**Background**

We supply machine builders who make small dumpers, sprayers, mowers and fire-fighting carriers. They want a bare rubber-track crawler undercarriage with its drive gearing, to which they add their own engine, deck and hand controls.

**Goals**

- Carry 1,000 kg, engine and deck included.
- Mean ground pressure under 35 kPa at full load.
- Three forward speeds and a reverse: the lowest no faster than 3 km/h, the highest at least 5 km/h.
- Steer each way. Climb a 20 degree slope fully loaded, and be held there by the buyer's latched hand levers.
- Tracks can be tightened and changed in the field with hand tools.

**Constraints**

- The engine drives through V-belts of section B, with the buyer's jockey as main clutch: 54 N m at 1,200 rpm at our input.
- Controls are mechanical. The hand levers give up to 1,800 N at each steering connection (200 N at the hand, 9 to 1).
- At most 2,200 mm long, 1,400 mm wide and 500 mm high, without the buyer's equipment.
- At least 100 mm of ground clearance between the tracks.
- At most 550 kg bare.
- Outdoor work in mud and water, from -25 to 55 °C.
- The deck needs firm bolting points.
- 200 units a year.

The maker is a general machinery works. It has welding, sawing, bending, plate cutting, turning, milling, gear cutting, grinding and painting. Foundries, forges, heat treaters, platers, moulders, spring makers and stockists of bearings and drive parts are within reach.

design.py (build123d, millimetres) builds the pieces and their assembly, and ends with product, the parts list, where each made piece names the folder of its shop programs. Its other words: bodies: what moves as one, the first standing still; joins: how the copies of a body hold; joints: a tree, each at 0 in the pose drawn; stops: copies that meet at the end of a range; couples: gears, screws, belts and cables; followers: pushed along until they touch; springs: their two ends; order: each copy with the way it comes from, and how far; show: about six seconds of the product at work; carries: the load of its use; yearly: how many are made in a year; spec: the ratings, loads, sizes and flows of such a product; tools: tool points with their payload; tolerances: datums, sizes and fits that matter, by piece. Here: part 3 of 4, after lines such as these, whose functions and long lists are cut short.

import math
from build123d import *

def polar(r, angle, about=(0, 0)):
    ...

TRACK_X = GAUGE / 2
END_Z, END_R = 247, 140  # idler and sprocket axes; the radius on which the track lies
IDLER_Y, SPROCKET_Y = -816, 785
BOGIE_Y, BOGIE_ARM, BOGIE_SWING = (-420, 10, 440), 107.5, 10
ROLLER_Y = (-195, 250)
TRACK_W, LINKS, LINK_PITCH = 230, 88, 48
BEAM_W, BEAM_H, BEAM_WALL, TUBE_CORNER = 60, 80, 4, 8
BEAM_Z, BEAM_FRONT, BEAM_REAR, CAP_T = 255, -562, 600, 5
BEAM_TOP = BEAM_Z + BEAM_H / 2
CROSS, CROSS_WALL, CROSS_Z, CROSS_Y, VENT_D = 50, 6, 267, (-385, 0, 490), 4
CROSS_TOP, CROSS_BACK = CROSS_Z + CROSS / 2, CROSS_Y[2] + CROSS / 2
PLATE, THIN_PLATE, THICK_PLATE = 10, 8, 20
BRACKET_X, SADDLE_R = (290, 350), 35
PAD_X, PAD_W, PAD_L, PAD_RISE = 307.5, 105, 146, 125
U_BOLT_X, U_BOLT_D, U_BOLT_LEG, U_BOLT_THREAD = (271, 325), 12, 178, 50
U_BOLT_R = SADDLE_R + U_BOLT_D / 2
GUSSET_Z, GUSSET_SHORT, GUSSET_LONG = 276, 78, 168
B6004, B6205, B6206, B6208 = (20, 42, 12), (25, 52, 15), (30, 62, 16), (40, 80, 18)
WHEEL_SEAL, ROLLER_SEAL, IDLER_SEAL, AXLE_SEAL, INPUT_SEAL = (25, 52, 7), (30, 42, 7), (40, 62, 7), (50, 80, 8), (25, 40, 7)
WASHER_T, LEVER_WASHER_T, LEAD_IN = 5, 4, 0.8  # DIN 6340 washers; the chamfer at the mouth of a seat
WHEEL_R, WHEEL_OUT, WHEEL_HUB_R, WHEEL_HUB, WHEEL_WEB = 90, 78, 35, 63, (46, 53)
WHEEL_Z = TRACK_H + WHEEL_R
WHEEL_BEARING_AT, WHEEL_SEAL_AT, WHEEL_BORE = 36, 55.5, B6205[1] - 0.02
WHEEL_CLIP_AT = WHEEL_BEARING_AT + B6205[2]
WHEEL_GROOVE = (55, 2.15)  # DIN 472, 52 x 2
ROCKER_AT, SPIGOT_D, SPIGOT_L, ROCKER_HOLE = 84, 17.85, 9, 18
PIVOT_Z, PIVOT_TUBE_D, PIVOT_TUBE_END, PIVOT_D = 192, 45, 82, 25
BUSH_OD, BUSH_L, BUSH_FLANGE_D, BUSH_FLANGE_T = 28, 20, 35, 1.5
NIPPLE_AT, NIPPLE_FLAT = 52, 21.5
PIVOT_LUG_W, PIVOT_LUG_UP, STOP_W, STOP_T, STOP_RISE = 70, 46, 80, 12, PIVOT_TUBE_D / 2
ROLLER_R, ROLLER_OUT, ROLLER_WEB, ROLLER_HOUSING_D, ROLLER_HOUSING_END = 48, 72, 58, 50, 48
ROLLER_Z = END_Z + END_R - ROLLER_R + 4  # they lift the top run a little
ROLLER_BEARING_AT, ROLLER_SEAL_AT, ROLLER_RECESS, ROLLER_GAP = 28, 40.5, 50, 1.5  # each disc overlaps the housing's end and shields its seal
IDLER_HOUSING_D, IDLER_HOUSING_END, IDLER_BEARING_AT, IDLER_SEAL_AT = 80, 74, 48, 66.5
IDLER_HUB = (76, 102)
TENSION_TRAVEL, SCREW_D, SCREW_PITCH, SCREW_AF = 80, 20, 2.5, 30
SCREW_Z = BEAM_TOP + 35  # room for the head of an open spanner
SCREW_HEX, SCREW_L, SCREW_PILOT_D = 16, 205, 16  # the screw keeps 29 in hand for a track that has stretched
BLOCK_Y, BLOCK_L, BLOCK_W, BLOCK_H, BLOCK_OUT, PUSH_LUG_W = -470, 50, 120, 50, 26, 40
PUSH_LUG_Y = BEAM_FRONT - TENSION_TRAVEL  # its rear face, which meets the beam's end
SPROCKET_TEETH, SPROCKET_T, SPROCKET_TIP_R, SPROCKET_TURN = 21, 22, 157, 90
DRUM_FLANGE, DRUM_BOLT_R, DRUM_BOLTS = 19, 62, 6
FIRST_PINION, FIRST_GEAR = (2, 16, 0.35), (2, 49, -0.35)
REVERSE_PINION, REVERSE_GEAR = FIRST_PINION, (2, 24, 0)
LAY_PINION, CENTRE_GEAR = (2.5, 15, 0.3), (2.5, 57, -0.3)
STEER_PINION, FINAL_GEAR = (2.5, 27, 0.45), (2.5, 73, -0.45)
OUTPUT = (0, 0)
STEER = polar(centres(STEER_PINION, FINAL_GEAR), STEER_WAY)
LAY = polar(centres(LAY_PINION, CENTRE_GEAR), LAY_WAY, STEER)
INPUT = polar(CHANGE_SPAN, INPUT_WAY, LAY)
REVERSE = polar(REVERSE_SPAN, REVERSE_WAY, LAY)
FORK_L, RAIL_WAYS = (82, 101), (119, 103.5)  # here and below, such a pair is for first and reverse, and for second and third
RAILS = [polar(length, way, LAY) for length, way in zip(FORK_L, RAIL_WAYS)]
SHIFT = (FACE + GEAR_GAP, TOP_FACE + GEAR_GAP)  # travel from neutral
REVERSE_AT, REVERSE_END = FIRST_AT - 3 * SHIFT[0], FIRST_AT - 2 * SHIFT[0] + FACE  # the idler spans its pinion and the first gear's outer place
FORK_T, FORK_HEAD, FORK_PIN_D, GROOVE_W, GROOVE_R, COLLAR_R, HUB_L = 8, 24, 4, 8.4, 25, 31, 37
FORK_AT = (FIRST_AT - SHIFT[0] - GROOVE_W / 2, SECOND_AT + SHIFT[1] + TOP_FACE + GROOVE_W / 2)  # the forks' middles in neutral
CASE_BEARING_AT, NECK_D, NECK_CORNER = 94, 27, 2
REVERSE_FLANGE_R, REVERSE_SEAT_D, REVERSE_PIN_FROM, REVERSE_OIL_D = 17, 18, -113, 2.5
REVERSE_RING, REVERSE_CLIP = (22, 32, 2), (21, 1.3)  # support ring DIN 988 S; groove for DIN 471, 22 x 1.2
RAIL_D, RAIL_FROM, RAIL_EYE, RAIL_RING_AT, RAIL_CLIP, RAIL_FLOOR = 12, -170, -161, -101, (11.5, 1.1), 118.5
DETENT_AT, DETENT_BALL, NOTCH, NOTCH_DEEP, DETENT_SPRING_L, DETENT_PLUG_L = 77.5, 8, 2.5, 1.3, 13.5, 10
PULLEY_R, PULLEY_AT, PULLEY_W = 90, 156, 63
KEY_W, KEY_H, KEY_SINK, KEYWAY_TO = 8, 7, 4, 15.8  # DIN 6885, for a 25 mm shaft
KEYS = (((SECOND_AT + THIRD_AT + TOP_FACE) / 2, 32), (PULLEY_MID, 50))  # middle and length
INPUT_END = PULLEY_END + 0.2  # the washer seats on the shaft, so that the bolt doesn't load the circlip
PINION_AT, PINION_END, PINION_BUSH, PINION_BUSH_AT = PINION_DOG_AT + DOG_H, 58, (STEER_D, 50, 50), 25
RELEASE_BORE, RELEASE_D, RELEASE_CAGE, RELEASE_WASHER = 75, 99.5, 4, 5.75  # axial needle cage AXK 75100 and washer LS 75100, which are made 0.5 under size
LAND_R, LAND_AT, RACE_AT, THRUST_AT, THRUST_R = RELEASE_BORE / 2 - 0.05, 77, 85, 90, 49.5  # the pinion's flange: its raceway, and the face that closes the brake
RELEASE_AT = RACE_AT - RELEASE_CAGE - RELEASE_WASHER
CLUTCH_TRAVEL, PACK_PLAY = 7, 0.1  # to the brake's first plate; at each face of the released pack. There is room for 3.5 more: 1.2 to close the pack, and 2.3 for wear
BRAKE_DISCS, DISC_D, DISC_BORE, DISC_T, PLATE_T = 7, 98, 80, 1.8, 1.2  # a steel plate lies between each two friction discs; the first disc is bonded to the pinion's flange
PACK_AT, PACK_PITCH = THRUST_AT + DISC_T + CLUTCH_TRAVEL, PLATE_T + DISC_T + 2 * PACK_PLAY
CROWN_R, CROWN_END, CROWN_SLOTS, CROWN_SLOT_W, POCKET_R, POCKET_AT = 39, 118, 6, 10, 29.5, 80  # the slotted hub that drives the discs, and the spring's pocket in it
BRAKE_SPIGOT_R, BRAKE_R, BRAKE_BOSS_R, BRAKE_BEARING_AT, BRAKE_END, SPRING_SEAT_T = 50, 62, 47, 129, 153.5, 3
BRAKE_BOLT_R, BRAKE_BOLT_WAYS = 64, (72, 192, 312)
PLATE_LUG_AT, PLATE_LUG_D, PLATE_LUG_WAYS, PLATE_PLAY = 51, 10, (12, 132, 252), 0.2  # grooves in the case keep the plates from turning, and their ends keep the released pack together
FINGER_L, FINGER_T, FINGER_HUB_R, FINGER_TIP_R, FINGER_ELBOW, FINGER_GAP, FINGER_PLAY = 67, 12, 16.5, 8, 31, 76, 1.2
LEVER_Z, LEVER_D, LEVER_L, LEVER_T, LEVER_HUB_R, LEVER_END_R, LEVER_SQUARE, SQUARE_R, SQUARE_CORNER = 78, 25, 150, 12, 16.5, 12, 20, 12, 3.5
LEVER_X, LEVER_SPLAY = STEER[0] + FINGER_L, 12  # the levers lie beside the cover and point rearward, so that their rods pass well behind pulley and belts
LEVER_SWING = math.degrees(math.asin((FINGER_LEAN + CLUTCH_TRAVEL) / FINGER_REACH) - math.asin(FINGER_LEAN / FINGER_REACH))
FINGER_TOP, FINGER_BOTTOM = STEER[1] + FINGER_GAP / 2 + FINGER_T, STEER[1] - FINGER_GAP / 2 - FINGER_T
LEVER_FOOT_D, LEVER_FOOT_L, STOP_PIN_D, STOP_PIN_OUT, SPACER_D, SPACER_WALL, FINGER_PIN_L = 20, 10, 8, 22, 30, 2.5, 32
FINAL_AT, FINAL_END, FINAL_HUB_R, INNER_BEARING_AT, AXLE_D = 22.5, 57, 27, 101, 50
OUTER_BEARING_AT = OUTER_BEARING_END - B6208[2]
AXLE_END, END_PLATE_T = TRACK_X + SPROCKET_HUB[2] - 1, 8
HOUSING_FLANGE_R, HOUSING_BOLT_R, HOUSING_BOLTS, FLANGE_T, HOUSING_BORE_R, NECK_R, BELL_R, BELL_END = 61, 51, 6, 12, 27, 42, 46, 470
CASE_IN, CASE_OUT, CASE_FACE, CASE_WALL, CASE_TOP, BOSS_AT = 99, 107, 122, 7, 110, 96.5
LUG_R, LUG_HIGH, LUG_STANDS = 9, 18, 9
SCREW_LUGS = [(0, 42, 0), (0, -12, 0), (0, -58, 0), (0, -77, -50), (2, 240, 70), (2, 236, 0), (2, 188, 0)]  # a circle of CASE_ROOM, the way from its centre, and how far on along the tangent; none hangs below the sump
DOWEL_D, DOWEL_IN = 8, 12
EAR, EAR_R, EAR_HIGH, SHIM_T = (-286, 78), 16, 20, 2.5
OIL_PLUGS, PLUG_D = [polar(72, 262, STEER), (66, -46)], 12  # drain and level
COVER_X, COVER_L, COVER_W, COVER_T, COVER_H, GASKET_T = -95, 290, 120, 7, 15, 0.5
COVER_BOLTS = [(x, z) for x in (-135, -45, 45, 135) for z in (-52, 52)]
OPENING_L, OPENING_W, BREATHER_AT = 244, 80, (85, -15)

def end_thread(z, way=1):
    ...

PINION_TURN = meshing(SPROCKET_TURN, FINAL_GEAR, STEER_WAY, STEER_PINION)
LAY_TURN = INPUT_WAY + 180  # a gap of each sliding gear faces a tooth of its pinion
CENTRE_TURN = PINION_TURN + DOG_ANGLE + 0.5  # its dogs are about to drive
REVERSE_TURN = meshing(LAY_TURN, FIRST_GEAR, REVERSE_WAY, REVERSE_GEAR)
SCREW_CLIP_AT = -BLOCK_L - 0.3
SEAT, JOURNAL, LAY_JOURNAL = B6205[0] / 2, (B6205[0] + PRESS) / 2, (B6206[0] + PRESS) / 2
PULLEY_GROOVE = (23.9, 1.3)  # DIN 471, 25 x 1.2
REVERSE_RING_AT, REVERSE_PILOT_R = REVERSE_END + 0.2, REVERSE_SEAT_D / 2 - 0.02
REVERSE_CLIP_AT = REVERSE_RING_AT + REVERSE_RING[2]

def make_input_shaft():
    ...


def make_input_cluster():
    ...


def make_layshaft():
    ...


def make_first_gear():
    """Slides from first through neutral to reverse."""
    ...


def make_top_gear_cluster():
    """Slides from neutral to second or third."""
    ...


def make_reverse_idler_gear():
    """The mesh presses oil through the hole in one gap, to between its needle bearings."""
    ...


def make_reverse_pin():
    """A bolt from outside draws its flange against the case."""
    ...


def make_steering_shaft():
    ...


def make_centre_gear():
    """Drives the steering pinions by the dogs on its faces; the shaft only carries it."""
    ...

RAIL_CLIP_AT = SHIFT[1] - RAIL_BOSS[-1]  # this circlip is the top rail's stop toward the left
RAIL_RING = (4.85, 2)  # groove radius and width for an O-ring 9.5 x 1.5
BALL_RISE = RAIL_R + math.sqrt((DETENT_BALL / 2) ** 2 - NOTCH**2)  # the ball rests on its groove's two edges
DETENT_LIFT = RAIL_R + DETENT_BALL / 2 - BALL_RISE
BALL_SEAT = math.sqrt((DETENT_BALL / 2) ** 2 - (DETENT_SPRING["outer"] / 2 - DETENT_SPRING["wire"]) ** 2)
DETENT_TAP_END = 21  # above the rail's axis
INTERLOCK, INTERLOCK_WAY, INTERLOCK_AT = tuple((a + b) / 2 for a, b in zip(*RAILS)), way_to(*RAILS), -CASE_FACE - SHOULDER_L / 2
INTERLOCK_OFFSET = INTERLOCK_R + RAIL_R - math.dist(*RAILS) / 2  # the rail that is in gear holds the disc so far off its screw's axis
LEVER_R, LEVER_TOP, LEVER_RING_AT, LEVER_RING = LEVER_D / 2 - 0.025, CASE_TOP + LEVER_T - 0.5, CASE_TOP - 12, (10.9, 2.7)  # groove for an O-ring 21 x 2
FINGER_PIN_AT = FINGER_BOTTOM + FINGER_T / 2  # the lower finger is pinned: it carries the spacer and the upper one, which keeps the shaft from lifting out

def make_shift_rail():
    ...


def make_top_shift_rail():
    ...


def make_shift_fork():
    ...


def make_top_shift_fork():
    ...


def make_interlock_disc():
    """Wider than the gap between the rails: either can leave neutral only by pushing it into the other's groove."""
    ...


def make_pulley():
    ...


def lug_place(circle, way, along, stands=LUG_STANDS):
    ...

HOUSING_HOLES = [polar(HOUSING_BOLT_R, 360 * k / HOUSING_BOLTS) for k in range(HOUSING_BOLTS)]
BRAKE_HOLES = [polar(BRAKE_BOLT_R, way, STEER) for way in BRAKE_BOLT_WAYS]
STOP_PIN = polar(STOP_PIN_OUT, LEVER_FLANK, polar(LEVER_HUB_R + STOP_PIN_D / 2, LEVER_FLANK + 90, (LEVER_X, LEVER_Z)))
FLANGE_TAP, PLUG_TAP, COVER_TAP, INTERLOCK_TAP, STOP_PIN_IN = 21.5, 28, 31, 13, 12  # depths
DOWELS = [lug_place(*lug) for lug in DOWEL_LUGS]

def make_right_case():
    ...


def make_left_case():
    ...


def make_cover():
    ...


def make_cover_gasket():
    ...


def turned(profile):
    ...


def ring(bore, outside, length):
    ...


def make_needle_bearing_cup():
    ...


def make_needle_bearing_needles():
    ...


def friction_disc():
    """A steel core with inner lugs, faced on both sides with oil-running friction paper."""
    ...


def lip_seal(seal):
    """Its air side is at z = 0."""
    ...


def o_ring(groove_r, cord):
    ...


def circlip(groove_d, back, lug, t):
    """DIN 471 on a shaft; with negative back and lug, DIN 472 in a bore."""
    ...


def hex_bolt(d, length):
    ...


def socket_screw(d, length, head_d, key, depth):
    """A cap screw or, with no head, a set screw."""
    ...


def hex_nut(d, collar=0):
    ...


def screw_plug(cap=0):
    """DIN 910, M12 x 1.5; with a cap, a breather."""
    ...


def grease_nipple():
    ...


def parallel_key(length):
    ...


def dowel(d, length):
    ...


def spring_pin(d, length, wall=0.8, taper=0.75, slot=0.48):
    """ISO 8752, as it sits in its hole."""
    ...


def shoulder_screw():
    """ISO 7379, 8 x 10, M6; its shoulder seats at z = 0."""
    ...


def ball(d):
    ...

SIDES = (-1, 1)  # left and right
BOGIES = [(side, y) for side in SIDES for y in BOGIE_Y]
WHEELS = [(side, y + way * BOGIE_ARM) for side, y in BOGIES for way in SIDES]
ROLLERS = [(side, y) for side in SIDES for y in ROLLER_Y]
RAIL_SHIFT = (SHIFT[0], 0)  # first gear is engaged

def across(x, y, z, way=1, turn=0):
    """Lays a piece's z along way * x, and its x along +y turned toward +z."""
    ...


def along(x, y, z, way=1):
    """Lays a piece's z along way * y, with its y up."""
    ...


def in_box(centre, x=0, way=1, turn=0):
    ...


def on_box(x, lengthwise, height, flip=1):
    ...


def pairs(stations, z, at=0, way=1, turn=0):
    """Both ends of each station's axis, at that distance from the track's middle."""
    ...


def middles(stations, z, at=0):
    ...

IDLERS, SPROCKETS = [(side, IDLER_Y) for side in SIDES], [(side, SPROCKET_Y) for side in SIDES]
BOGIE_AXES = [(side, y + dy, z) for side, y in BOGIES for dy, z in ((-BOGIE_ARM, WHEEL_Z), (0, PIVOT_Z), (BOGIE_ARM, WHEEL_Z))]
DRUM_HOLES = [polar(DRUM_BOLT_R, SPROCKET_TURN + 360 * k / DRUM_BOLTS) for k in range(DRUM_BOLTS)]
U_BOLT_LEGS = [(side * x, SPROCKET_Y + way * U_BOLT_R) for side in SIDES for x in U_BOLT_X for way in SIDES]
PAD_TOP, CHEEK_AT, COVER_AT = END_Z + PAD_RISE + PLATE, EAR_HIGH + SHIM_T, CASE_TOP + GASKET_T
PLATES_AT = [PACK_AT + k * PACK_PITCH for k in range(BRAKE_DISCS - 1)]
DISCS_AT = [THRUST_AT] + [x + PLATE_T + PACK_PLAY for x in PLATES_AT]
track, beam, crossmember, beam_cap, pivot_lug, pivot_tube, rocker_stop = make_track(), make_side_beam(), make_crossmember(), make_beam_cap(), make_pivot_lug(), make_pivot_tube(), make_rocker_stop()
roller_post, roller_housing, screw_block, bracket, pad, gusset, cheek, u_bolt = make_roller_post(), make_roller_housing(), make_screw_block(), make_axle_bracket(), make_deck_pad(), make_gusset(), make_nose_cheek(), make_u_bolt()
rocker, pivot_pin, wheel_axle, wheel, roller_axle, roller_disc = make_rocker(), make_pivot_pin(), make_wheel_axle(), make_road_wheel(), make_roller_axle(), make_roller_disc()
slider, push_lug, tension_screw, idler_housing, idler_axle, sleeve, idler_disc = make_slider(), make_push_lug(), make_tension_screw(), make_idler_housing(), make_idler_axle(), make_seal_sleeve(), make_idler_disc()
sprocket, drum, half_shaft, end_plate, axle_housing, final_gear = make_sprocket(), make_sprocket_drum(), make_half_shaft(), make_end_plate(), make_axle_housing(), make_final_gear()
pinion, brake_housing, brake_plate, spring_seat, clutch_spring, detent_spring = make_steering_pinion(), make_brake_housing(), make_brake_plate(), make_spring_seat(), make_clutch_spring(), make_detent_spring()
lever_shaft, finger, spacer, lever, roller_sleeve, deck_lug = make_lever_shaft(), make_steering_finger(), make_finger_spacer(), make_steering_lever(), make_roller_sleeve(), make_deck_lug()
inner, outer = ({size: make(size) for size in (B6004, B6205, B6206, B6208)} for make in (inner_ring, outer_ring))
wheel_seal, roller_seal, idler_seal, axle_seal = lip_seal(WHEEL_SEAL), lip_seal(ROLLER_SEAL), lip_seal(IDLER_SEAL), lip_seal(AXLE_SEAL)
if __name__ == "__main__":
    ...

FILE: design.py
    brake_disc, pinion_bush, release_cage, release_washer, cup, needles = friction_disc(), ring(*PINION_BUSH), ring(RELEASE_BORE, RELEASE_D, RELEASE_CAGE), ring(RELEASE_BORE, RELEASE_D, RELEASE_WASHER), make_needle_bearing_cup(), make_needle_bearing_needles()
    bush = turned([(PIVOT_D / 2, -BUSH_L), (BUSH_OD / 2, -BUSH_L, 0.6), (BUSH_OD / 2, 0), (BUSH_FLANGE_D / 2, 0), (BUSH_FLANGE_D / 2, BUSH_FLANGE_T), (PIVOT_D / 2, BUSH_FLANGE_T)])
    end_bolt, long_end_bolt, large_washer, washer_m12, washer_m8 = hex_bolt(12, 25), hex_bolt(12, 30), ring(13, 35, WASHER_T), ring(13, 24, SHIM_T), ring(8.4, 23, LEVER_WASHER_T)
    drum_bolt, cover_bolt, flange_screw, case_screw, detent_plug = hex_bolt(10, 55), hex_bolt(8, 20), socket_screw(10, 25, 16, 8, 5.5), socket_screw(8, 35, 13, 6, 4.4), socket_screw(10, DETENT_PLUG_L, 0, 5, 4)
    nut_m10, nut_m12, nut_m20, nipple, oil_plug, plug_ring = hex_nut(10, 3.2), hex_nut(12, 3.8), hex_nut(20), grease_nipple(), screw_plug(), ring(12.2, 16, 1.5)
    wheel_clip, screw_clip, finger_pin = circlip(WHEEL_GROOVE[0], -4.7, -6.7, 2), circlip(15.2, 2.2, 3.7, 1), spring_pin(FORK_PIN_D, FINGER_PIN_L)
    case_dowel, fork_pin, rail_ring, lever_ring, detent_ball = dowel(DOWEL_D, 2 * DOWEL_IN), spring_pin(FORK_PIN_D, FORK_HEAD), o_ring(RAIL_RING[0], 1.5), o_ring(LEVER_RING[0], 2), ball(DETENT_BALL)
    assembly = Compound(children=[
        *[across(side * TRACK_X, 0, 0) * track for side in SIDES],  # Track
        *[along(side * TRACK_X, BEAM_FRONT, BEAM_Z) * beam for side in SIDES],  # Side beam
        *[across(0, y, CROSS_Z) * crossmember for y in CROSS_Y],  # Crossmember
        *[along(side * TRACK_X, BEAM_REAR, BEAM_Z) * beam_cap for side in SIDES],  # Beam cap
        *[across(side * TRACK_X + end * (BEAM_W + THIN_PLATE) / 2 - THIN_PLATE / 2, y, PIVOT_Z) * pivot_lug for side, y in BOGIES for end in SIDES],  # Pivot lug
        *[across(side * TRACK_X, y, PIVOT_Z, side, 90 - 90 * side) * pivot_tube for side, y in BOGIES],  # Pivot tube
        *[Location((side * TRACK_X + end * (BEAM_W / 2 + THIN_PLATE), y, PIVOT_Z + STOP_RISE), (0, 0, 90 - 90 * end)) * rocker_stop for side, y in BOGIES for end in SIDES],  # Rocker stop
        *[place * roller_post for place in middles(ROLLERS, ROLLER_Z, -THICK_PLATE / 2)],  # Roller post
        *[place * roller_housing for place in middles(ROLLERS, ROLLER_Z)],  # Roller housing
        *[along(side * (TRACK_X + BLOCK_OUT - BLOCK_W / 2), BLOCK_Y + BLOCK_L * (side > 0), BEAM_TOP, -side) * screw_block for side in SIDES],  # Screw block
        *[across(side * x - PLATE / 2, SPROCKET_Y, END_Z) * bracket for side in SIDES for x in BRACKET_X],  # Axle bracket
        *[Location((side * PAD_X, SPROCKET_Y, END_Z + PAD_RISE), (0, 0, 90 - 90 * side)) * pad for side in SIDES],  # Deck pad
        *[Location((side * U_BOLT_X[1], y, CROSS_TOP)) * deck_lug for side in SIDES for y in CROSS_Y[:2]],  # Deck lug
        *[Location((side * (BRACKET_X[1] + PLATE / 2), CROSS_BACK, GUSSET_Z + THIN_PLATE * (side < 0)), (0, 90 - 90 * side, 0)) * gusset for side in SIDES],  # Gusset
        *[in_box(EAR, side * (CHEEK_AT + THIN_PLATE / 2) - THIN_PLATE / 2) * cheek for side in SIDES],  # Nose cheek
        *[across(side * x, SPROCKET_Y, END_Z) * u_bolt for side in SIDES for x in U_BOLT_X],  # U bolt
        *[Location((x, y, PAD_TOP)) * washer_m12 for x, y in U_BOLT_LEGS],  # Pad washer
        *[Location((x, y, PAD_TOP + SHIM_T)) * nut_m12 for x, y in U_BOLT_LEGS],  # Pad nut
        *[in_box(EAR, side * EAR_HIGH, side) * washer_m12 for side in SIDES],  # Nose shim
        in_box(EAR, -CHEEK_AT - THIN_PLATE, -1) * hex_bolt(12, 80),  # Nose bolt-1
        in_box(EAR, CHEEK_AT + THIN_PLATE) * nut_m12,  # Nose nut-1
        *[place * bush for place in pairs(BOGIES, PIVOT_Z, PIVOT_TUBE_END)],  # Pivot bush
        *[Location((side * (TRACK_X + NIPPLE_AT), y, PIVOT_Z - NIPPLE_FLAT), (180, 0, 0)) * nipple for side, y in BOGIES],  # Grease nipple
        *[place * pivot_pin for place in middles(BOGIES, PIVOT_Z)],  # Pivot pin
        *[across(side * TRACK_X + end * (ROCKER_AT + PLATE / 2) - PLATE / 2, y, PIVOT_Z) * rocker for side, y in BOGIES for end in SIDES],  # Rocker
        *[across(side * TRACK_X + end * (ROCKER_AT + PLATE), y, z, end) * large_washer for side, y, z in BOGIE_AXES for end in SIDES],  # Bogie washer
        *[across(side * TRACK_X + end * (ROCKER_AT + PLATE + WASHER_T), y, z, end) * end_bolt for side, y, z in BOGIE_AXES for end in SIDES],  # Bogie bolt, thread lock
        *[place * wheel_axle for place in middles(WHEELS, WHEEL_Z)],  # Wheel axle
        *[place * wheel for place in middles(WHEELS, WHEEL_Z)],  # Road wheel
        *[place * inner[B6205] for place in pairs(WHEELS, WHEEL_Z, WHEEL_BEARING_AT)],  # Wheel bearing inner ring
        *[place * outer[B6205] for place in pairs(WHEELS, WHEEL_Z, WHEEL_BEARING_AT)],  # Wheel bearing outer ring
        *[place * wheel_clip for place in pairs(WHEELS, WHEEL_Z, WHEEL_CLIP_AT + 0.1)],  # Wheel circlip
        *[place * wheel_seal for place in pairs(WHEELS, WHEEL_Z, WHEEL_SEAL_AT + WHEEL_SEAL[2], -1)],  # Wheel seal
        *[place * roller_axle for place in middles(ROLLERS, ROLLER_Z)],  # Roller axle
        *[place * inner[B6004] for place in pairs(ROLLERS, ROLLER_Z, ROLLER_BEARING_AT)],  # Roller bearing inner ring
        *[place * outer[B6004] for place in pairs(ROLLERS, ROLLER_Z, ROLLER_BEARING_AT)],  # Roller bearing outer ring
        *[place * roller_sleeve for place in pairs(ROLLERS, ROLLER_Z)],  # Roller sleeve
        *[place * roller_seal for place in pairs(ROLLERS, ROLLER_Z, ROLLER_SEAL_AT + ROLLER_SEAL[2], -1)],  # Roller seal
        *[place * roller_disc for place in pairs(ROLLERS, ROLLER_Z)],  # Roller disc
        *[place * large_washer for place in pairs(ROLLERS, ROLLER_Z, ROLLER_WEB)],  # Roller washer
        *[place * end_bolt for place in pairs(ROLLERS, ROLLER_Z, ROLLER_WEB + WASHER_T)],  # Roller bolt, thread lock
        *[along(side * TRACK_X, IDLER_Y, BEAM_Z) * slider for side in SIDES],  # Slider
        *[along(side * TRACK_X, PUSH_LUG_Y, SCREW_Z, -1) * push_lug for side in SIDES],  # Push lug
        *[along(side * TRACK_X, BLOCK_Y, SCREW_Z, -1) * tension_screw for side in SIDES],  # Tension screw
        *[along(side * TRACK_X, BLOCK_Y - SCREW_CLIP_AT, SCREW_Z) * screw_clip for side in SIDES],  # Screw circlip
        *[along(side * TRACK_X, PUSH_LUG_Y, SCREW_Z) * nut_m20 for side in SIDES],  # Lock nut
        *[place * idler_housing for place in middles(IDLERS, END_Z)],  # Idler housing
        *[place * idler_axle for place in middles(IDLERS, END_Z)],  # Idler axle
        *[place * inner[B6206] for place in pairs(IDLERS, END_Z, IDLER_BEARING_AT)],  # Idler bearing inner ring
        *[place * outer[B6206] for place in pairs(IDLERS, END_Z, IDLER_BEARING_AT)],  # Idler bearing outer ring
        *[place * sleeve for place in pairs(IDLERS, END_Z)],  # Seal sleeve
        *[place * idler_seal for place in pairs(IDLERS, END_Z, IDLER_SEAL_AT + IDLER_SEAL[2], -1)],  # Idler seal
        *[place * idler_disc for place in pairs(IDLERS, END_Z)],  # Idler disc
        *[place * large_washer for place in pairs(IDLERS, END_Z, IDLER_HUB[1])],  # Idler washer
        *[place * end_bolt for place in pairs(IDLERS, END_Z, IDLER_HUB[1] + WASHER_T)],  # Idler bolt, thread lock
        *[in_box(OUTPUT, side * TRACK_X, side, SPROCKET_TURN) * sprocket for side in SIDES],  # Sprocket
        *[place * drum for place in pairs(SPROCKETS, END_Z, turn=SPROCKET_TURN)],  # Sprocket drum
        *[in_box(hole, side * (TRACK_X + DRUM_FLANGE), side) * drum_bolt for side in SIDES for hole in DRUM_HOLES],  # Drum bolt
        *[in_box(hole, side * (TRACK_X - DRUM_FLANGE), -side) * nut_m10 for side in SIDES for hole in DRUM_HOLES],  # Drum nut
        *[in_box(OUTPUT, 0, side, SPROCKET_TURN) * half_shaft for side in SIDES],  # Half shaft
        *[in_box(OUTPUT, side * x, side * way) * end_plate for side in SIDES for x, way in ((FINAL_AT, -1), (AXLE_END + 1, 1))],  # End plate
        *[in_box(OUTPUT, side * (x + way * END_PLATE_T), side * way) * long_end_bolt for side in SIDES for x, way in ((FINAL_AT, -1), (AXLE_END + 1, 1))],  # Half shaft bolt, thread lock
        *[in_box(OUTPUT, side * x, side) * inner[B6208] for side in SIDES for x in (INNER_BEARING_AT, OUTER_BEARING_AT)],  # Axle bearing inner ring
        *[in_box(OUTPUT, side * x, side) * outer[B6208] for side in SIDES for x in (INNER_BEARING_AT, OUTER_BEARING_AT)],  # Axle bearing outer ring
        *[in_box(OUTPUT, side * (BELL_END - 0.5), -side) * axle_seal for side in SIDES],  # Axle seal
        *[in_box(OUTPUT, 0, side) * axle_housing for side in SIDES],  # Axle housing
        *[in_box(hole, side * (CASE_FACE + FLANGE_T), side) * flange_screw for side in SIDES for hole in HOUSING_HOLES],  # Housing screw
        *[in_box(OUTPUT, 0, side, SPROCKET_TURN) * final_gear for side in SIDES],  # Final gear
        in_box(OUTPUT) * make_right_case(),  # Right case-1
        in_box(OUTPUT) * make_left_case(),  # Left case-1
        *[in_box(lug_place(*lug), -LUG_HIGH, -1) * case_screw for lug in SCREW_LUGS],  # Case screw
        *[in_box(centre, -DOWEL_IN) * case_dowel for centre in DOWELS],  # Case dowel
        on_box(0, COVER_X, CASE_TOP) * make_cover_gasket(),  # Cover gasket-1
        on_box(0, COVER_X, COVER_AT) * make_cover(),  # Cover-1
        *[on_box(x, COVER_X + y, COVER_AT + COVER_T) * cover_bolt for y, x in COVER_BOLTS],  # Cover bolt
        on_box(-BREATHER_AT[1], COVER_X + BREATHER_AT[0], COVER_AT + COVER_H) * screw_plug(4),  # Breather-1
        *[in_box(plug, -CASE_FACE, -1) * plug_ring for plug in OIL_PLUGS],  # Plug ring
        *[in_box(plug, -CASE_FACE - 1.5, -1) * oil_plug for plug in OIL_PLUGS],  # Oil plug
        in_box(INPUT, turn=LAY_TURN) * make_input_shaft(),  # Input shaft-1
        in_box(INPUT, turn=LAY_TURN) * make_input_cluster(),  # Input cluster-1
        in_box(INPUT, turn=LAY_TURN) * Plane((SEAT - KEY_SINK, 0, KEYS[0][0]), (0, 0, 1), (1, 0, 0)).location * parallel_key(KEYS[0][1]),  # Cluster key-1
        in_box(INPUT, turn=LAY_TURN) * Plane((SEAT - KEY_SINK, 0, KEYS[1][0]), (0, 0, 1), (1, 0, 0)).location * parallel_key(KEYS[1][1]),  # Pulley key-1
        in_box(INPUT, CASE_FACE - 0.5, -1) * lip_seal(INPUT_SEAL),  # Input seal-1
        in_box(INPUT, PULLEY_AT, -1) * circlip(PULLEY_GROOVE[0], 3, 4.4, 1.2),  # Pulley circlip-1
        in_box(INPUT, turn=LAY_TURN) * make_pulley(),  # Pulley-1
        in_box(INPUT, INPUT_END) * large_washer,  # Pulley washer-1
        in_box(INPUT, INPUT_END + WASHER_T) * end_bolt,  # Pulley bolt, thread lock-1
        *[in_box(INPUT, side * CASE_BEARING_AT, side) * inner[B6205] for side in SIDES],  # Case bearing inner ring
        *[in_box(INPUT, side * CASE_BEARING_AT, side) * outer[B6205] for side in SIDES],  # Case bearing outer ring
        *[in_box(LAY, side * CASE_BEARING_AT, side) * inner[B6206] for side in SIDES],  # Lay bearing inner ring
        *[in_box(LAY, side * CASE_BEARING_AT, side) * outer[B6206] for side in SIDES],  # Lay bearing outer ring
        in_box(LAY, turn=LAY_TURN) * make_layshaft(),  # Layshaft-1
        in_box(LAY, turn=LAY_TURN) * make_first_gear(),  # First gear-1
        in_box(LAY, turn=LAY_TURN) * make_top_gear_cluster(),  # Top gear cluster-1
        in_box(REVERSE, turn=REVERSE_TURN) * make_reverse_idler_gear(),  # Reverse idler gear-1
        in_box(REVERSE) * make_reverse_pin(),  # Reverse pin-1
        *[in_box(REVERSE, x, way) * cup for x, way in ((REVERSE_AT + 0.3, 1), (REVERSE_END - 0.3, -1))],  # Reverse bearing cup
        *[in_box(REVERSE, x, way) * needles for x, way in ((REVERSE_AT + 0.3, 1), (REVERSE_END - 0.3, -1))],  # Reverse bearing needles
        in_box(REVERSE, REVERSE_RING_AT) * ring(*REVERSE_RING),  # Reverse ring-1
        in_box(REVERSE, REVERSE_CLIP_AT + 0.05) * circlip(REVERSE_CLIP[0], 2.8, 4.2, 1.2),  # Reverse circlip-1
        in_box(REVERSE, -CASE_FACE, -1) * washer_m12,  # Reverse washer-1
        in_box(REVERSE, -CASE_FACE - SHIM_T, -1) * long_end_bolt,  # Reverse bolt, thread lock-1
        in_box(RAILS[0], RAIL_SHIFT[0], turn=RAIL_WAYS[0]) * make_shift_rail(),  # Shift rail-1
        in_box(RAILS[1], RAIL_SHIFT[1], turn=RAIL_WAYS[1]) * make_top_shift_rail(),  # Top shift rail-1
        in_box(LAY, FORK_AT[0] + RAIL_SHIFT[0] - FORK_T / 2, turn=RAIL_WAYS[0]) * make_shift_fork(),  # Shift fork-1
        in_box(LAY, FORK_AT[1] + RAIL_SHIFT[1] - FORK_T / 2, turn=RAIL_WAYS[1]) * make_top_shift_fork(),  # Top shift fork-1
        *[in_box(centre, at + shift, turn=way) * Plane((FORK_HEAD / 2, 0, 0), (0, 1, 0), (1, 0, 0)).location * fork_pin for centre, at, shift, way in zip(RAILS, FORK_AT, RAIL_SHIFT, RAIL_WAYS)],  # Fork pin
        in_box(RAILS[1], RAIL_SHIFT[1] + RAIL_CLIP_AT) * circlip(RAIL_CLIP[0], 1.8, 3.3, 1),  # Rail circlip-1
        *[in_box(centre, shift + RAIL_RING_AT) * rail_ring for centre, shift in zip(RAILS, RAIL_SHIFT)],  # Rail seal
        in_box(polar(INTERLOCK_OFFSET, INTERLOCK_WAY, INTERLOCK), INTERLOCK_AT) * make_interlock_disc(),  # Interlock disc-1
        in_box(INTERLOCK, -CASE_FACE, -1) * shoulder_screw(),  # Interlock screw-1
        *[on_box(DETENT_AT, y, z + BALL_RISE) * detent_ball for y, z in RAILS],  # Detent ball
        *[on_box(DETENT_AT, y, z + BALL_RISE + BALL_SEAT) * detent_spring for y, z in RAILS],  # Detent spring

        *[on_box(DETENT_AT, y, z + BALL_RISE + BALL_SEAT + DETENT_SPRING_L + DETENT_PLUG_L) * detent_plug for y, z in RAILS],  # Detent plug
        in_box(STEER) * make_steering_shaft(),  # Steering shaft-1
        in_box(STEER, turn=CENTRE_TURN) * make_centre_gear(),  # Centre gear-1
        *[in_box(STEER, 0, side, PINION_TURN) * pinion for side in SIDES],  # Steering pinion
        *[in_box(STEER, side * PINION_BUSH_AT, side) * pinion_bush for side in SIDES],  # Pinion bush
        *[in_box(STEER, side * RACE_AT, -side) * release_cage for side in SIDES],  # Release bearing cage
        *[in_box(STEER, side * RELEASE_AT, side) * release_washer for side in SIDES],  # Release bearing washer
        *[in_box(STEER, side * x, side, PINION_TURN) * brake_disc for side in SIDES for x in DISCS_AT],  # Brake disc
        *[in_box(STEER, side * x, side, PLATE_LUG_WAYS[0]) * brake_plate for side in SIDES for x in PLATES_AT],  # Brake plate
        *[in_box(STEER, side * POCKET_AT, side) * clutch_spring for side in SIDES],  # Clutch spring
        *[in_box(STEER, side * BRAKE_BEARING_AT, -side) * spring_seat for side in SIDES],  # Spring seat
        *[in_box(STEER, side * BRAKE_BEARING_AT, side) * inner[B6208] for side in SIDES],  # Steering bearing inner ring
        *[in_box(STEER, side * BRAKE_BEARING_AT, side) * outer[B6208] for side in SIDES],  # Steering bearing outer ring
        *[in_box(STEER, 0, side, BRAKE_BOLT_WAYS[0]) * brake_housing for side in SIDES],  # Brake housing
        *[in_box(hole, side * (CASE_FACE + FLANGE_T), side) * flange_screw for side in SIDES for hole in BRAKE_HOLES],  # Brake screw
        *[on_box(side * LEVER_Z, LEVER_X, 0) * lever_shaft for side in SIDES],  # Lever shaft
        *[on_box(side * LEVER_Z, LEVER_X, LEVER_RING_AT) * lever_ring for side in SIDES],  # Lever seal
        *[on_box(side * LEVER_Z, LEVER_X, z + FINGER_T * (side > 0), -side) * finger for side in SIDES for z in (FINGER_BOTTOM, FINGER_TOP - FINGER_T)],  # Steering finger
        *[on_box(side * LEVER_Z, LEVER_X, STEER[1]) * spacer for side in SIDES],  # Finger spacer
        *[in_box((LEVER_X, FINGER_PIN_AT), side * (LEVER_Z - FINGER_PIN_L / 2), -side) * finger_pin for side in SIDES],  # Finger pin
        *[on_box(side * LEVER_Z, LEVER_X, CASE_TOP + LEVER_T * (side > 0), -side) * lever for side in SIDES],  # Steering lever
        *[on_box(side * LEVER_Z, LEVER_X, CASE_TOP + LEVER_T) * washer_m8 for side in SIDES],  # Lever washer
        *[on_box(side * LEVER_Z, LEVER_X, CASE_TOP + LEVER_T + LEVER_WASHER_T) * cover_bolt for side in SIDES],  # Lever bolt, thread lock
        *[on_box(side * STOP_PIN[1], STOP_PIN[0], CASE_TOP - STOP_PIN_IN) * case_dowel for side in SIDES],  # Stop pin
    ])


# ---- Product ----
def copies(piece, *numbers):
    """Names of the copies with these numbers, counted from 0."""
    return [f"{piece}-{n + 1}" for n in numbers]


def copy(piece, n=0):
    return f"{piece}-{n + 1}"


def first(piece, count):
    return copies(piece, *range(count))


def two(piece, k):
    """The copies at the left and right ends of station k."""
    return copies(piece, 2 * k, 2 * k + 1)


def made(material, finish, *names, **more):
    return {name: {"folder": name.lower().replace(" ", "_"), "material": material, "finish": finish, **more} for name in names}


def bought(what, *names, **more):
    return {name: {"bought": what, **more} for name in names}


def bearing(what, name, **more):
    return bought(what, f"{name} bearing inner ring", f"{name} bearing outer ring", **more)


def thread(d, pitch, start, end, male=False):
    return {"male": male, "d": d, "pitch": pitch, "from": list(start), "to": list(end)}


def both_end_threads(z):
    return [end_thread(z), end_thread(-z, -1)]


def case_threads(side):
    threads = [thread(10, 1.5, (*hole, side * CASE_FACE), (*hole, side * CASE_IN)) for hole in HOUSING_HOLES + BRAKE_HOLES]
    threads += [thread(8, 1.25, (COVER_X + x, CASE_TOP, side * z), (COVER_X + x, CASE_TOP - 15, side * z)) for x, z in COVER_BOLTS if z > 0]
    if side < 0:
        return threads + [thread(PLUG_D, 1.5, (*plug, -CASE_FACE), (*plug, -CASE_IN)) for plug in OIL_PLUGS] + [thread(6, 1, (*INTERLOCK, -CASE_FACE), (*INTERLOCK, INTERLOCK_TAP - CASE_FACE))]
    return threads + [thread(8, 1.25, (*lug_place(*lug), 0), (*lug_place(*lug), LUG_HIGH)) for lug in SCREW_LUGS] + [thread(10, 1.5, (x, CASE_TOP, DETENT_AT), (x, y + DETENT_TAP_END, DETENT_AT)) for x, y in RAILS]


S355, C45, GEAR_STEEL, ALLOY, IRON, DUCTILE = "structural steel S355", "steel C45", "case-hardening steel 16MnCr5", "alloy steel 42CrMo4", "cast iron", "ductile iron"
PAINT, BRIGHT, ZINC = "black paint", "steel", "zinc steel"
RUBBER, CLIP = dict(material="rubber NBR", finish="black rubber"), dict(material="spring steel", finish="blackened spring steel")
BALLS, DARK = dict(material="bearing steel 100Cr6", finish="steel"), dict(finish="black zinc flake steel")
PLUG_THREAD = [thread(PLUG_D, 1.5, (0, 0, -2), (0, 0, -12), True)]
# Seals and wrapped bushes are sold oversize, and drawn as they sit in their bores
# Anaerobic sealant on the case's joint, its flanges, its through threads, the detent plugs, the interlock screw, the reverse pin's washer and the sprockets' pilots has no piece
PIECES = {
    **bought(f"rubber track {TRACK_W} x {LINK_PITCH} x {LINKS}, with forged core bars and steel cords", "Track", material="rubber NR", finish="black rubber", grams=58000),
    **made(S355, PAINT, "Side beam", "Crossmember", "Beam cap", "Pivot lug", "Rocker stop", "Roller post", "Roller housing", "Screw block", "Axle bracket", "Deck pad", "Deck lug", "Gusset", "Nose cheek", "Rocker", "Slider", "Idler housing", "Roller disc"),
    **made(S355, PAINT, "Pivot tube", threads=[thread(6, 1, (0, -NIPPLE_FLAT, NIPPLE_AT), (0, -BUSH_OD / 2, NIPPLE_AT))]),
    **made(S355, PAINT, "Push lug", threads=[thread(SCREW_D, SCREW_PITCH, (0, 0, 0), (0, 0, THICK_PLATE))]),
    **made(ALLOY, "blackened steel", "U bolt", threads=[thread(U_BOLT_D, 1.75, (way * U_BOLT_R, U_BOLT_LEG, 0), (way * U_BOLT_R, U_BOLT_LEG - U_BOLT_THREAD, 0), True) for way in SIDES]),
    **made(C45, "blackened steel", "Tension screw", threads=[thread(SCREW_D, SCREW_PITCH, (0, 0, SCREW_HEX + SCREW_L), (0, 0, SCREW_HEX + 6), True)]),
    **made(C45, "black zinc steel", "Pivot pin", "Wheel axle", threads=both_end_threads(ROCKER_AT + SPIGOT_L)),
    **made(C45, BRIGHT, "Roller axle", threads=both_end_threads(ROLLER_WEB - 1)),
    **made(C45, BRIGHT, "Idler axle", threads=both_end_threads(IDLER_HUB[1] - 1)),
    **made(C45, BRIGHT, "Seal sleeve", "Roller sleeve", "Shift fork", "Top shift fork"), **made(S355, BRIGHT, "Finger spacer"),
    **made(ALLOY, BRIGHT, "Steering finger"), **made(ALLOY, "blackened steel", "Shift rail", "Top shift rail", "Interlock disc"), **made(S355, "blackened steel", "End plate"),
    **made(IRON, PAINT, "Sprocket drum", "Brake housing", "Pulley"),
    **made(IRON, PAINT, "Cover", threads=[thread(PLUG_D, 1.5, (*BREATHER_AT, COVER_H), (*BREATHER_AT, 0))]),
    **made(IRON, PAINT, "Right case", threads=case_threads(1)),
    **made(IRON, PAINT, "Left case", threads=case_threads(-1)),
    **made(DUCTILE, PAINT, "Road wheel", "Idler disc", "Axle housing"),
    **made(ALLOY, PAINT, "Sprocket", "Steering lever"),
    **made(ALLOY, BRIGHT, "Half shaft", threads=[end_thread(FINAL_AT + 1, -1), end_thread(AXLE_END)]),
    **made(ALLOY, BRIGHT, "Lever shaft", threads=[thread(8, 1.25, (0, 0, LEVER_TOP), (0, 0, LEVER_TOP - 18))]),
    **made(GEAR_STEEL, BRIGHT, "Input shaft", threads=[end_thread(INPUT_END)]), **made(GEAR_STEEL, BRIGHT, "Reverse pin", threads=[end_thread(REVERSE_PIN_FROM, -1)]),
    **made(GEAR_STEEL, BRIGHT, "Input cluster", "Layshaft", "First gear", "Top gear cluster", "Reverse idler gear", "Steering shaft", "Centre gear", "Steering pinion", "Final gear"),
    **made("phosphor bronze", "bronze", "Spring seat"),
    **made("spring steel", "spring steel", "Clutch spring", "Detent spring", "Brake plate"),
    **made("card", "card", "Cover gasket"),
    **bearing("BEARING 6205", "Wheel"), **bearing("BEARING 6205", "Case"), **bearing("sealed ball bearing 6004-2RS, 20 x 42 x 12", "Roller", **BALLS),
    **bearing("sealed ball bearing 6206-2RS, 30 x 62 x 16", "Idler", **BALLS), **bearing("ball bearing 6206, 30 x 62 x 16", "Lay", **BALLS),
    **bearing("sealed ball bearing 6208-2RS, 40 x 80 x 18", "Axle", **BALLS), **bearing("ball bearing 6208, 40 x 80 x 18", "Steering", **BALLS),
    **bought("drawn cup needle bearing HK2216, 22 x 28 x 16", "Reverse bearing cup", material="case-hardened sheet steel", finish="bright steel", grams=11.55),
    **bought("drawn cup needle bearing HK2216, 22 x 28 x 16", "Reverse bearing needles", material="bearing steel 100Cr6 needles in a steel cage", finish="bright steel", grams=9.45),
    **bought("axial needle bearing AXK 75100 with washer LS 75100, 75 x 100 x 9.75", "Release bearing cage", **BALLS, grams=58),
    **bought("axial needle bearing AXK 75100 with washer LS 75100, 75 x 100 x 9.75", "Release bearing washer", **BALLS),
    **bought(f"wet friction disc {DISC_D} x {DISC_BORE} x {DISC_T}, paper-faced steel, {CROWN_SLOTS} inner lugs", "Brake disc", material=C45, finish="brown plastic", grams=26),
    **bought("rotary shaft seal 30 x 42 x 7, type AS, nbr", "Roller seal", **RUBBER, grams=10),
    **bought("rotary shaft seal 25 x 52 x 7, type AS, nbr", "Wheel seal", **RUBBER, grams=22),
    **bought("rotary shaft seal 40 x 62 x 7, type AS, nbr", "Idler seal", **RUBBER, grams=25),
    **bought("rotary shaft seal 50 x 80 x 8, type AS, nbr", "Axle seal", **RUBBER, grams=45),
    **bought("rotary shaft seal 25 x 40 x 7, type AS, nbr", "Input seal", **RUBBER, grams=12),
    **bought("O-ring 9.5 x 1.5, nbr", "Rail seal", **RUBBER), **bought("O-ring 21 x 2, nbr", "Lever seal", **RUBBER),
    **bought("flanged composite bush 25 x 28 x 21.5, flange 35", "Pivot bush", material="phosphor bronze", finish="bronze"),
    **bought("wrapped composite bush 45 x 50 x 50", "Pinion bush", material="phosphor bronze", finish="bronze"),
    **bought("straight cone-head grease nipple M6 x 1", "Grease nipple", material="zinc steel", finish=ZINC, grams=3, threads=[thread(6, 1, (0, 0, -5.5), (0, 0, 0), True)]),
    **bought("screw plug DIN910 M12x1.5, steel, hexagon head 13", "Oil plug", material="mild steel S235", **DARK, threads=PLUG_THREAD),
    **bought("gearbox breather plug M12x1.5", "Breather", material="mild steel S235", **DARK, threads=PLUG_THREAD),
    **bought("sealing ring DIN7603 A 12 x 16 x 1.5, copper", "Plug ring", material="copper", finish="copper"),
    **bought("bore circlip DIN 472 52 x 2, groove 55 x 2.15", "Wheel circlip", **CLIP),
    **bought("shaft circlip DIN 471 12 x 1, groove 11.5 x 1.1", "Rail circlip", **CLIP),
    **bought("shaft circlip DIN 471 22 x 1.2, groove 21 x 1.3", "Reverse circlip", **CLIP),
    **bought("hardened support ring DIN 988 S 22 x 32 x 2", "Reverse ring", **CLIP),
    **bought("shaft circlip DIN 471 16 x 1, groove 15.2 x 1.1", "Screw circlip", **CLIP),
    **bought("shaft circlip DIN 471 25 x 1.2, groove 23.9 x 1.3", "Pulley circlip", **CLIP),
    **bought("parallel key DIN6885 A 8 x 7 x 32, steel C45", "Cluster key", material=C45, finish=BRIGHT),
    **bought("parallel key DIN6885 A 8 x 7 x 50, steel C45", "Pulley key", material=C45, finish=BRIGHT),
    **bought("hardened clamping washer DIN6340 M12, 35 x 5", "Bogie washer", "Roller washer", "Idler washer", "Pulley washer", material=C45, **DARK),
    **bought("hardened clamping washer DIN6340 M8, 23 x 4", "Lever washer", material=C45, **DARK),
    **bought("ISO4017 M12x25", "Bogie bolt, thread lock", "Roller bolt, thread lock", "Idler bolt, thread lock", "Pulley bolt, thread lock", **DARK),
    **bought("ISO4017 M12x30", "Half shaft bolt, thread lock", "Reverse bolt, thread lock", **DARK),
    **bought("ISO4017 M12x80", "Nose bolt", **DARK), **bought("ISO4017 M10x55", "Drum bolt", **DARK), **bought("ISO4017 M8x20", "Cover bolt", "Lever bolt, thread lock", **DARK),
    **bought("ISO4762 M10x25", "Housing screw", "Brake screw", **DARK), **bought("ISO4762 M8x35", "Case screw", **DARK), **bought("ISO4026 M10x10", "Detent plug", **DARK),
    **bought("ISO7040 M12", "Pad nut", "Nose nut", **DARK), **bought("ISO7040 M10", "Drum nut", **DARK), **bought("ISO4032 M20", "Lock nut", **DARK),
    **bought("slotted spring pin ISO 8752 4 x 24, heavy duty, 11.24 kN", "Fork pin", material="spring steel", finish="oiled spring steel", grams=1.411),
    **bought("slotted spring pin ISO 8752 4 x 32, heavy duty, 11.24 kN", "Finger pin", material="spring steel", finish="oiled spring steel", grams=1.89),
    **bought("shoulder screw 8 x 10, M6, ISO 7379, 12.9", "Interlock screw", material="alloy steel 12.9", **DARK, threads=[thread(6, 1, (0, 0, -2.6), (0, 0, -11), True)]),
    **bought("ISO7089 M12", "Pad washer", "Nose shim", "Reverse washer", **DARK), **bought("ISO2338 8x24", "Case dowel"), **bought("ISO2338 8x24", "Stop pin", finish="stainless steel"), **bought("BALL 8", "Detent ball"),
}

X, Y, Z = [1, 0, 0], [0, 1, 0], [0, 0, 1]
HANDS, CASES = ("left", "right"), ("Left case-1", "Right case-1")
BODIES, JOINTS, JOINS, STOPS, COUPLES, FOLLOWERS, SPRINGS = {"frame": []}, [], [], [], [], [], []
FREE_WHEELS = {}
SCREW_TURNS = 360 * TENSION_TRAVEL / SCREW_PITCH


def joint(name, on, kind, at, axis, members, **more):
    """A body, and the joint of the same name that carries it."""
    BODIES[name] = members
    JOINTS.append({"name": name, "type": kind, "on": on, "moves": name, "at": list(at), "axis": axis, **more})


def join(how, one, *others):
    JOINS.extend([one, other, how] for other in others)


def shaft_at(centre, x=0):
    return [x, SPROCKET_Y + centre[0], END_Z + centre[1]]


def gear_pair(follows, drive, wheel, pinion, between):
    COUPLES.append({"follows": follows, "drive": drive, "ratio": -pinion[1] / wheel[1], "between": between})


# The gearbox: pulley, first gear, layshaft, centre gear, dogs, steering pinions, final gears
joint("input", "frame", "hinge", shaft_at(INPUT), X, ["Input shaft-1", "Input cluster-1", "Cluster key-1", "Pulley key-1", "Pulley circlip-1", "Pulley-1", "Pulley washer-1", "Pulley bolt, thread lock-1", *two("Case bearing inner ring", 0)])
joint("layshaft", "frame", "hinge", shaft_at(LAY), X, ["Layshaft-1", *two("Lay bearing inner ring", 0)])
joint("reverse idler", "frame", "hinge", shaft_at(REVERSE, (REVERSE_AT + REVERSE_END) / 2), X, ["Reverse idler gear-1", *two("Reverse bearing cup", 0)])
joint("steering shaft", "frame", "hinge", shaft_at(STEER), X, ["Steering shaft-1", "Centre gear-1", *two("Steering bearing inner ring", 0), *two("Spring seat", 0), *two("Clutch spring", 0)])
gear_pair("layshaft", "input", FIRST_GEAR, FIRST_PINION, ["First gear-1", "Input shaft-1"])
gear_pair("reverse idler", "input", REVERSE_GEAR, REVERSE_PINION, ["Reverse idler gear-1", "Input shaft-1"])
gear_pair("steering shaft", "layshaft", CENTRE_GEAR, LAY_PINION, ["Centre gear-1", "Layshaft-1"])
join("press", "Input shaft-1", *two("Case bearing inner ring", 0))
join("press", "Layshaft-1", *two("Lay bearing inner ring", 0))
join("press", "Steering shaft-1", "Centre gear-1", *two("Steering bearing inner ring", 0))
join("press", "Reverse idler gear-1", *two("Reverse bearing cup", 0))
join("press", CASES[1], "Input seal-1", *two("Case dowel", 0))
join("snap", "Input shaft-1", "Pulley circlip-1")
join("snap", "Reverse pin-1", "Reverse circlip-1")
join("snap", "Top shift rail-1", "Rail circlip-1")
SHIFT_RAILS, SHIFT_FORKS = ("Shift rail-1", "Top shift rail-1"), ("Shift fork-1", "Top shift fork-1")
for k, (name, gear, clip, after) in enumerate((("first and reverse", "First gear-1", [], {}), ("second and third", "Top gear cluster-1", ["Rail circlip-1"], {"after": {"first and reverse rail": -SHIFT[0]}}))):
    rail_copy, fork_copy, pin = SHIFT_RAILS[k], SHIFT_FORKS[k], copy("Fork pin", k)
    travel, ball_at = [-SHIFT[k] - RAIL_SHIFT[k], SHIFT[k] - RAIL_SHIFT[k]], [DETENT_AT, *shaft_at((RAILS[k][0], RAILS[k][1] + BALL_RISE))[1:]]
    joint(f"{name} rail", "frame", "slide", shaft_at(RAILS[k]), X, [rail_copy, fork_copy, *clip, pin, copy("Rail seal", k)], range=travel, holds_by=[copy("Detent ball", k), rail_copy], **after)
    joint(f"{name} gear", "layshaft", "slide", shaft_at(LAY, FORK_AT[k]), X, [gear], range=travel)
    joint(f"{name} detent", "frame", "slide", ball_at, Z, [copy("Detent ball", k)], range=[0, DETENT_LIFT])
    join("press", pin, rail_copy, fork_copy)
    STOPS += [{"joint": f"{name} rail", "at": travel[0], "between": [*(clip or [fork_copy]), CASES[0]]}, {"joint": f"{name} rail", "at": travel[1], "between": [rail_copy, CASES[1]]}]
    COUPLES.append({"follows": f"{name} gear", "drive": f"{name} rail", "ratio": 1, "between": [gear, fork_copy]})
    FOLLOWERS.append({"joint": f"{name} detent", "between": [copy("Detent ball", k), rail_copy], "toward": -1})
    SPRINGS.append({"copy": copy("Detent spring", k), "from": ["frame", [*ball_at[:2], ball_at[2] + BALL_SEAT + DETENT_SPRING_L]], "to": [f"{name} detent", [*ball_at[:2], ball_at[2] + BALL_SEAT]]})
joint("interlock", "frame", "slide", shaft_at(INTERLOCK, INTERLOCK_AT), [0, *polar(-1, INTERLOCK_WAY)], ["Interlock disc-1"], range=[0, NOTCH_DEEP])
FOLLOWERS.append({"joint": "interlock", "between": ["Interlock disc-1", "Shift rail-1"], "toward": 1})  # the other rail pushes it back and locks this one likewise


def brake_discs(n):
    return copies("Brake disc", *range(BRAKE_DISCS * n, BRAKE_DISCS * (n + 1)))


def release_bearing(n):
    return [copy("Release bearing cage", n), copy("Release bearing washer", n)]


for n, (side, hand) in enumerate(zip(SIDES, HANDS)):
    # Steering clutch and brake: the pinion runs free on the shaft with its discs, and only the dogs turn it
    pinion_copy, first_disc, finger_pair = copy("Steering pinion", n), brake_discs(n)[0], [copy("Release bearing washer", n), copy("Steering finger", 2 * n)]
    joint(f"{hand} pinion", "frame", "hinge", shaft_at(STEER, side * PACK_AT), X, brake_discs(n)[1:])
    joint(f"{hand} clutch", f"{hand} pinion", "slide", shaft_at(STEER, side * PINION_END), [side, 0, 0], [pinion_copy, copy("Pinion bush", n), first_disc, *release_bearing(n)], range=[0, CLUTCH_TRAVEL])
    joint(f"{hand} steering lever", "frame", "hinge", shaft_at((LEVER_X, CASE_TOP), side * LEVER_Z), [0, 0, side],
          [*(copy(piece, n) for piece in ("Lever shaft", "Lever seal", "Finger spacer", "Finger pin", "Steering lever", "Lever washer", "Lever bolt, thread lock")), *two("Steering finger", n)], range=[0, LEVER_SWING])
    FOLLOWERS += [{"joint": f"{hand} clutch", "between": finger_pair, "toward": -1}, {"joint": f"{hand} pinion", "between": [pinion_copy, "Centre gear-1"], "pushed": True}]
    SPRINGS.append({"copy": copy("Clutch spring", n), "from": ["steering shaft", shaft_at(STEER, side * (BRAKE_BEARING_AT - SPRING_SEAT_T))], "to": [f"{hand} clutch", shaft_at(STEER, side * POCKET_AT)]})
    STOPS += [{"joint": f"{hand} steering lever", "at": 0, "between": [copy("Steering lever", n), copy("Stop pin", n)]}, {"joint": f"{hand} steering lever", "at": LEVER_SWING, "between": finger_pair[::-1]},
              {"joint": f"{hand} clutch", "at": CLUTCH_TRAVEL, "between": [first_disc, copy("Brake plate", (BRAKE_DISCS - 1) * n)]}]
    join("press", copy("Finger pin", n), copy("Lever shaft", n), copy("Steering finger", 2 * n))
    join("press", pinion_copy, copy("Pinion bush", n))
    join("glue", pinion_copy, first_disc)
    join("press", CASES[n], copy("Stop pin", n))
    # Sprocket
    drum_screws = [copy(piece, DRUM_BOLTS * n + k) for piece in ("Drum bolt", "Drum nut") for k in range(DRUM_BOLTS)]
    joint(f"{hand} sprocket", "frame", "hinge", shaft_at(OUTPUT, side * TRACK_X), X,
          [*(copy(piece, n) for piece in ("Half shaft", "Final gear", "Sprocket")), *(c for piece in ("Sprocket drum", "End plate", "Half shaft bolt, thread lock", "Axle bearing inner ring") for c in two(piece, n)), *drum_screws])
    gear_pair(f"{hand} sprocket", f"{hand} pinion", FINAL_GEAR, STEER_PINION, [copy("Final gear", n), pinion_copy])
    join("press", copy("Half shaft", n), *two("Axle bearing inner ring", n))
    join("press", copy("Axle housing", n), copy("Axle seal", n))
    # Tensioner and idler
    joint(f"{hand} tension screw", "frame", "hinge", [side * TRACK_X, BLOCK_Y, SCREW_Z], Y, [copy("Tension screw", n), copy("Screw circlip", n)], range=[-SCREW_TURNS, 0],
          holds_by=[copy("Lock nut", n), copy("Push lug", n)], after={f"{hand} lock nut": SCREW_TURNS})
    joint(f"{hand} lock nut", f"{hand} tension screw", "screw", [side * TRACK_X, PUSH_LUG_Y, SCREW_Z], Y, [copy("Lock nut", n)], pitch=SCREW_PITCH, range=[0, SCREW_TURNS])
    joint(f"{hand} slider", "frame", "slide", [side * TRACK_X, BEAM_FRONT, BEAM_Z], Y,
          [*(copy(piece, n) for piece in ("Slider", "Push lug", "Idler housing")), *two("Idler bearing outer ring", n), *two("Idler seal", n)], range=[0, TENSION_TRAVEL])
    joint(f"{hand} idler", f"{hand} slider", "hinge", [side * TRACK_X, IDLER_Y, END_Z], X, [copy("Idler axle", n), *(c for piece in ("Idler bearing inner ring", "Seal sleeve", "Idler disc", "Idler washer", "Idler bolt, thread lock") for c in two(piece, n))])
    COUPLES.append({"follows": f"{hand} slider", "drive": f"{hand} tension screw", "ratio": -SCREW_PITCH / 360, "between": [copy("Push lug", n), copy("Tension screw", n)]})
    # The range ends where a new track is tight; a stretched one lets the screw go further
    STOPS += [{"joint": f"{hand} tension screw", "at": -SCREW_TURNS, "between": [copy("Push lug", n), copy("Side beam", n)]}, {"joint": f"{hand} tension screw", "at": 0, "between": [copy("Idler disc", 2 * n), copy("Track", n)]}]
    COUPLES.append({"follows": f"{hand} idler", "drive": f"{hand} sprocket", "between": [copy("Idler disc", 2 * n), copy("Sprocket", n)], "belt": copy("Track", n)})
    join("snap", copy("Tension screw", n), copy("Screw circlip", n))
    join("weld", copy("Slider", n), copy("Push lug", n), copy("Idler housing", n))
    join("press", copy("Idler housing", n), *two("Idler seal", n))
    # The frame is MAG welded; its 4 mm fillets are not drawn
    join("weld", copy("Side beam", n), *first("Crossmember", 3), *(copy(piece, n) for piece in ("Beam cap", "Screw block", "Gusset")), *two("Roller post", n))
    join("weld", "Crossmember-3", *two("Axle bracket", n), copy("Gusset", n), copy("Nose cheek", n))
    join("weld", copy("Deck pad", n), *two("Axle bracket", n))
    join("weld", copy("Gusset", n), copy("Axle bracket", 2 * n + 1))
    for tube, lug in zip(first("Crossmember", 2), two("Deck lug", n)):
        join("weld", tube, lug)

for k, (side, y) in enumerate(BOGIES):
    n = side > 0
    name = f"{HANDS[n]} bogie {k % len(BOGIE_Y) + 1}"
    fixings = [copy(piece, 6 * k + m) for piece in ("Bogie washer", "Bogie bolt, thread lock") for m in range(6)]
    joint(name, "frame", "hinge", [side * TRACK_X, y, PIVOT_Z], X, [copy("Pivot pin", k), *two("Rocker", k), *two("Wheel axle", k), *copies("Wheel bearing inner ring", *range(4 * k, 4 * k + 4)), *fixings], range=[-BOGIE_SWING, BOGIE_SWING], holds_by="load")
    STOPS += [{"joint": name, "at": way * BOGIE_SWING, "between": [copy("Rocker", 2 * k), copy("Rocker stop", 2 * k)]} for way in SIDES]
    for lug, stop in zip(two("Pivot lug", k), two("Rocker stop", k)):
        join("weld", lug, copy("Side beam", n), copy("Pivot tube", k))
        join("weld", stop, lug, copy("Pivot tube", k))
    join("press", copy("Pivot tube", k), *two("Pivot bush", k))
    for w in (2 * k, 2 * k + 1):
        wheel_name = f"{HANDS[n]} road wheel {w % (2 * len(BOGIE_Y)) + 1}"
        joint(wheel_name, name, "hinge", [side * TRACK_X, WHEELS[w][1], WHEEL_Z], X, [copy("Road wheel", w), *(c for piece in ("Wheel bearing outer ring", "Wheel circlip", "Wheel seal") for c in two(piece, w))])
        FREE_WHEELS[wheel_name] = WHEEL_R
        join("press", copy("Road wheel", w), *two("Wheel bearing outer ring", w), *two("Wheel seal", w))
        join("snap", copy("Road wheel", w), *two("Wheel circlip", w))

for k, (side, y) in enumerate(ROLLERS):
    name = f"{HANDS[side > 0]} top roller {k % len(ROLLER_Y) + 1}"
    joint(name, "frame", "hinge", [side * TRACK_X, y, ROLLER_Z], X, [copy("Roller axle", k), *(c for piece in ("Roller bearing inner ring", "Roller sleeve", "Roller disc", "Roller washer", "Roller bolt, thread lock") for c in two(piece, k))])
    FREE_WHEELS[name] = ROLLER_R
    join("weld", copy("Roller post", k), copy("Roller housing", k))
    join("press", copy("Roller housing", k), *two("Roller seal", k))


def put(names, way=None, travel=0, **more):
    return {"put": [names] if isinstance(names, str) else names, **({"from": way, "travel": travel} if way else {}), **more}


def group(name, steps, way=None, travel=0, **more):
    """Built aside, then put in as one."""
    return [{"group": name, "steps": steps}, put(f"@{name}", way, travel, **more)]


def sideways(side):
    return [side, 0, 0]


def radially(way):
    return [0, *polar(1, way)]


def rings(name, n):
    return [copy(f"{name} bearing inner ring", n), copy(f"{name} bearing outer ring", n)]


def on_ends(pieces, stations, travel):
    """Steps that bring these pieces, one after the other, onto both ends of every station."""
    return [put([copy(piece, 2 * k + (end > 0)) for k in stations], sideways(end), travel) for piece in pieces for end in SIDES]


def axle_in(name, k, travel):
    """A shouldered axle between its two bearings."""
    return [put(rings(name, 2 * k), sideways(-1), travel), put(copy(f"{name} axle", k), X, 4 * travel), put(rings(name, 2 * k + 1), X, travel)]


def side_frame(n):
    bogies = range(3 * n, 3 * n + 3)
    return [put(copy("Side beam", n)), put(copy("Beam cap", n), Y, 20), put([copy("Screw block", n), *two("Roller post", n)], Z, 20), put(two("Roller housing", n), Z, 30),
            *on_ends(["Pivot lug"], bogies, 20), put(copies("Pivot tube", *bogies), X, 140), *on_ends(["Rocker stop"], bogies, 70)]
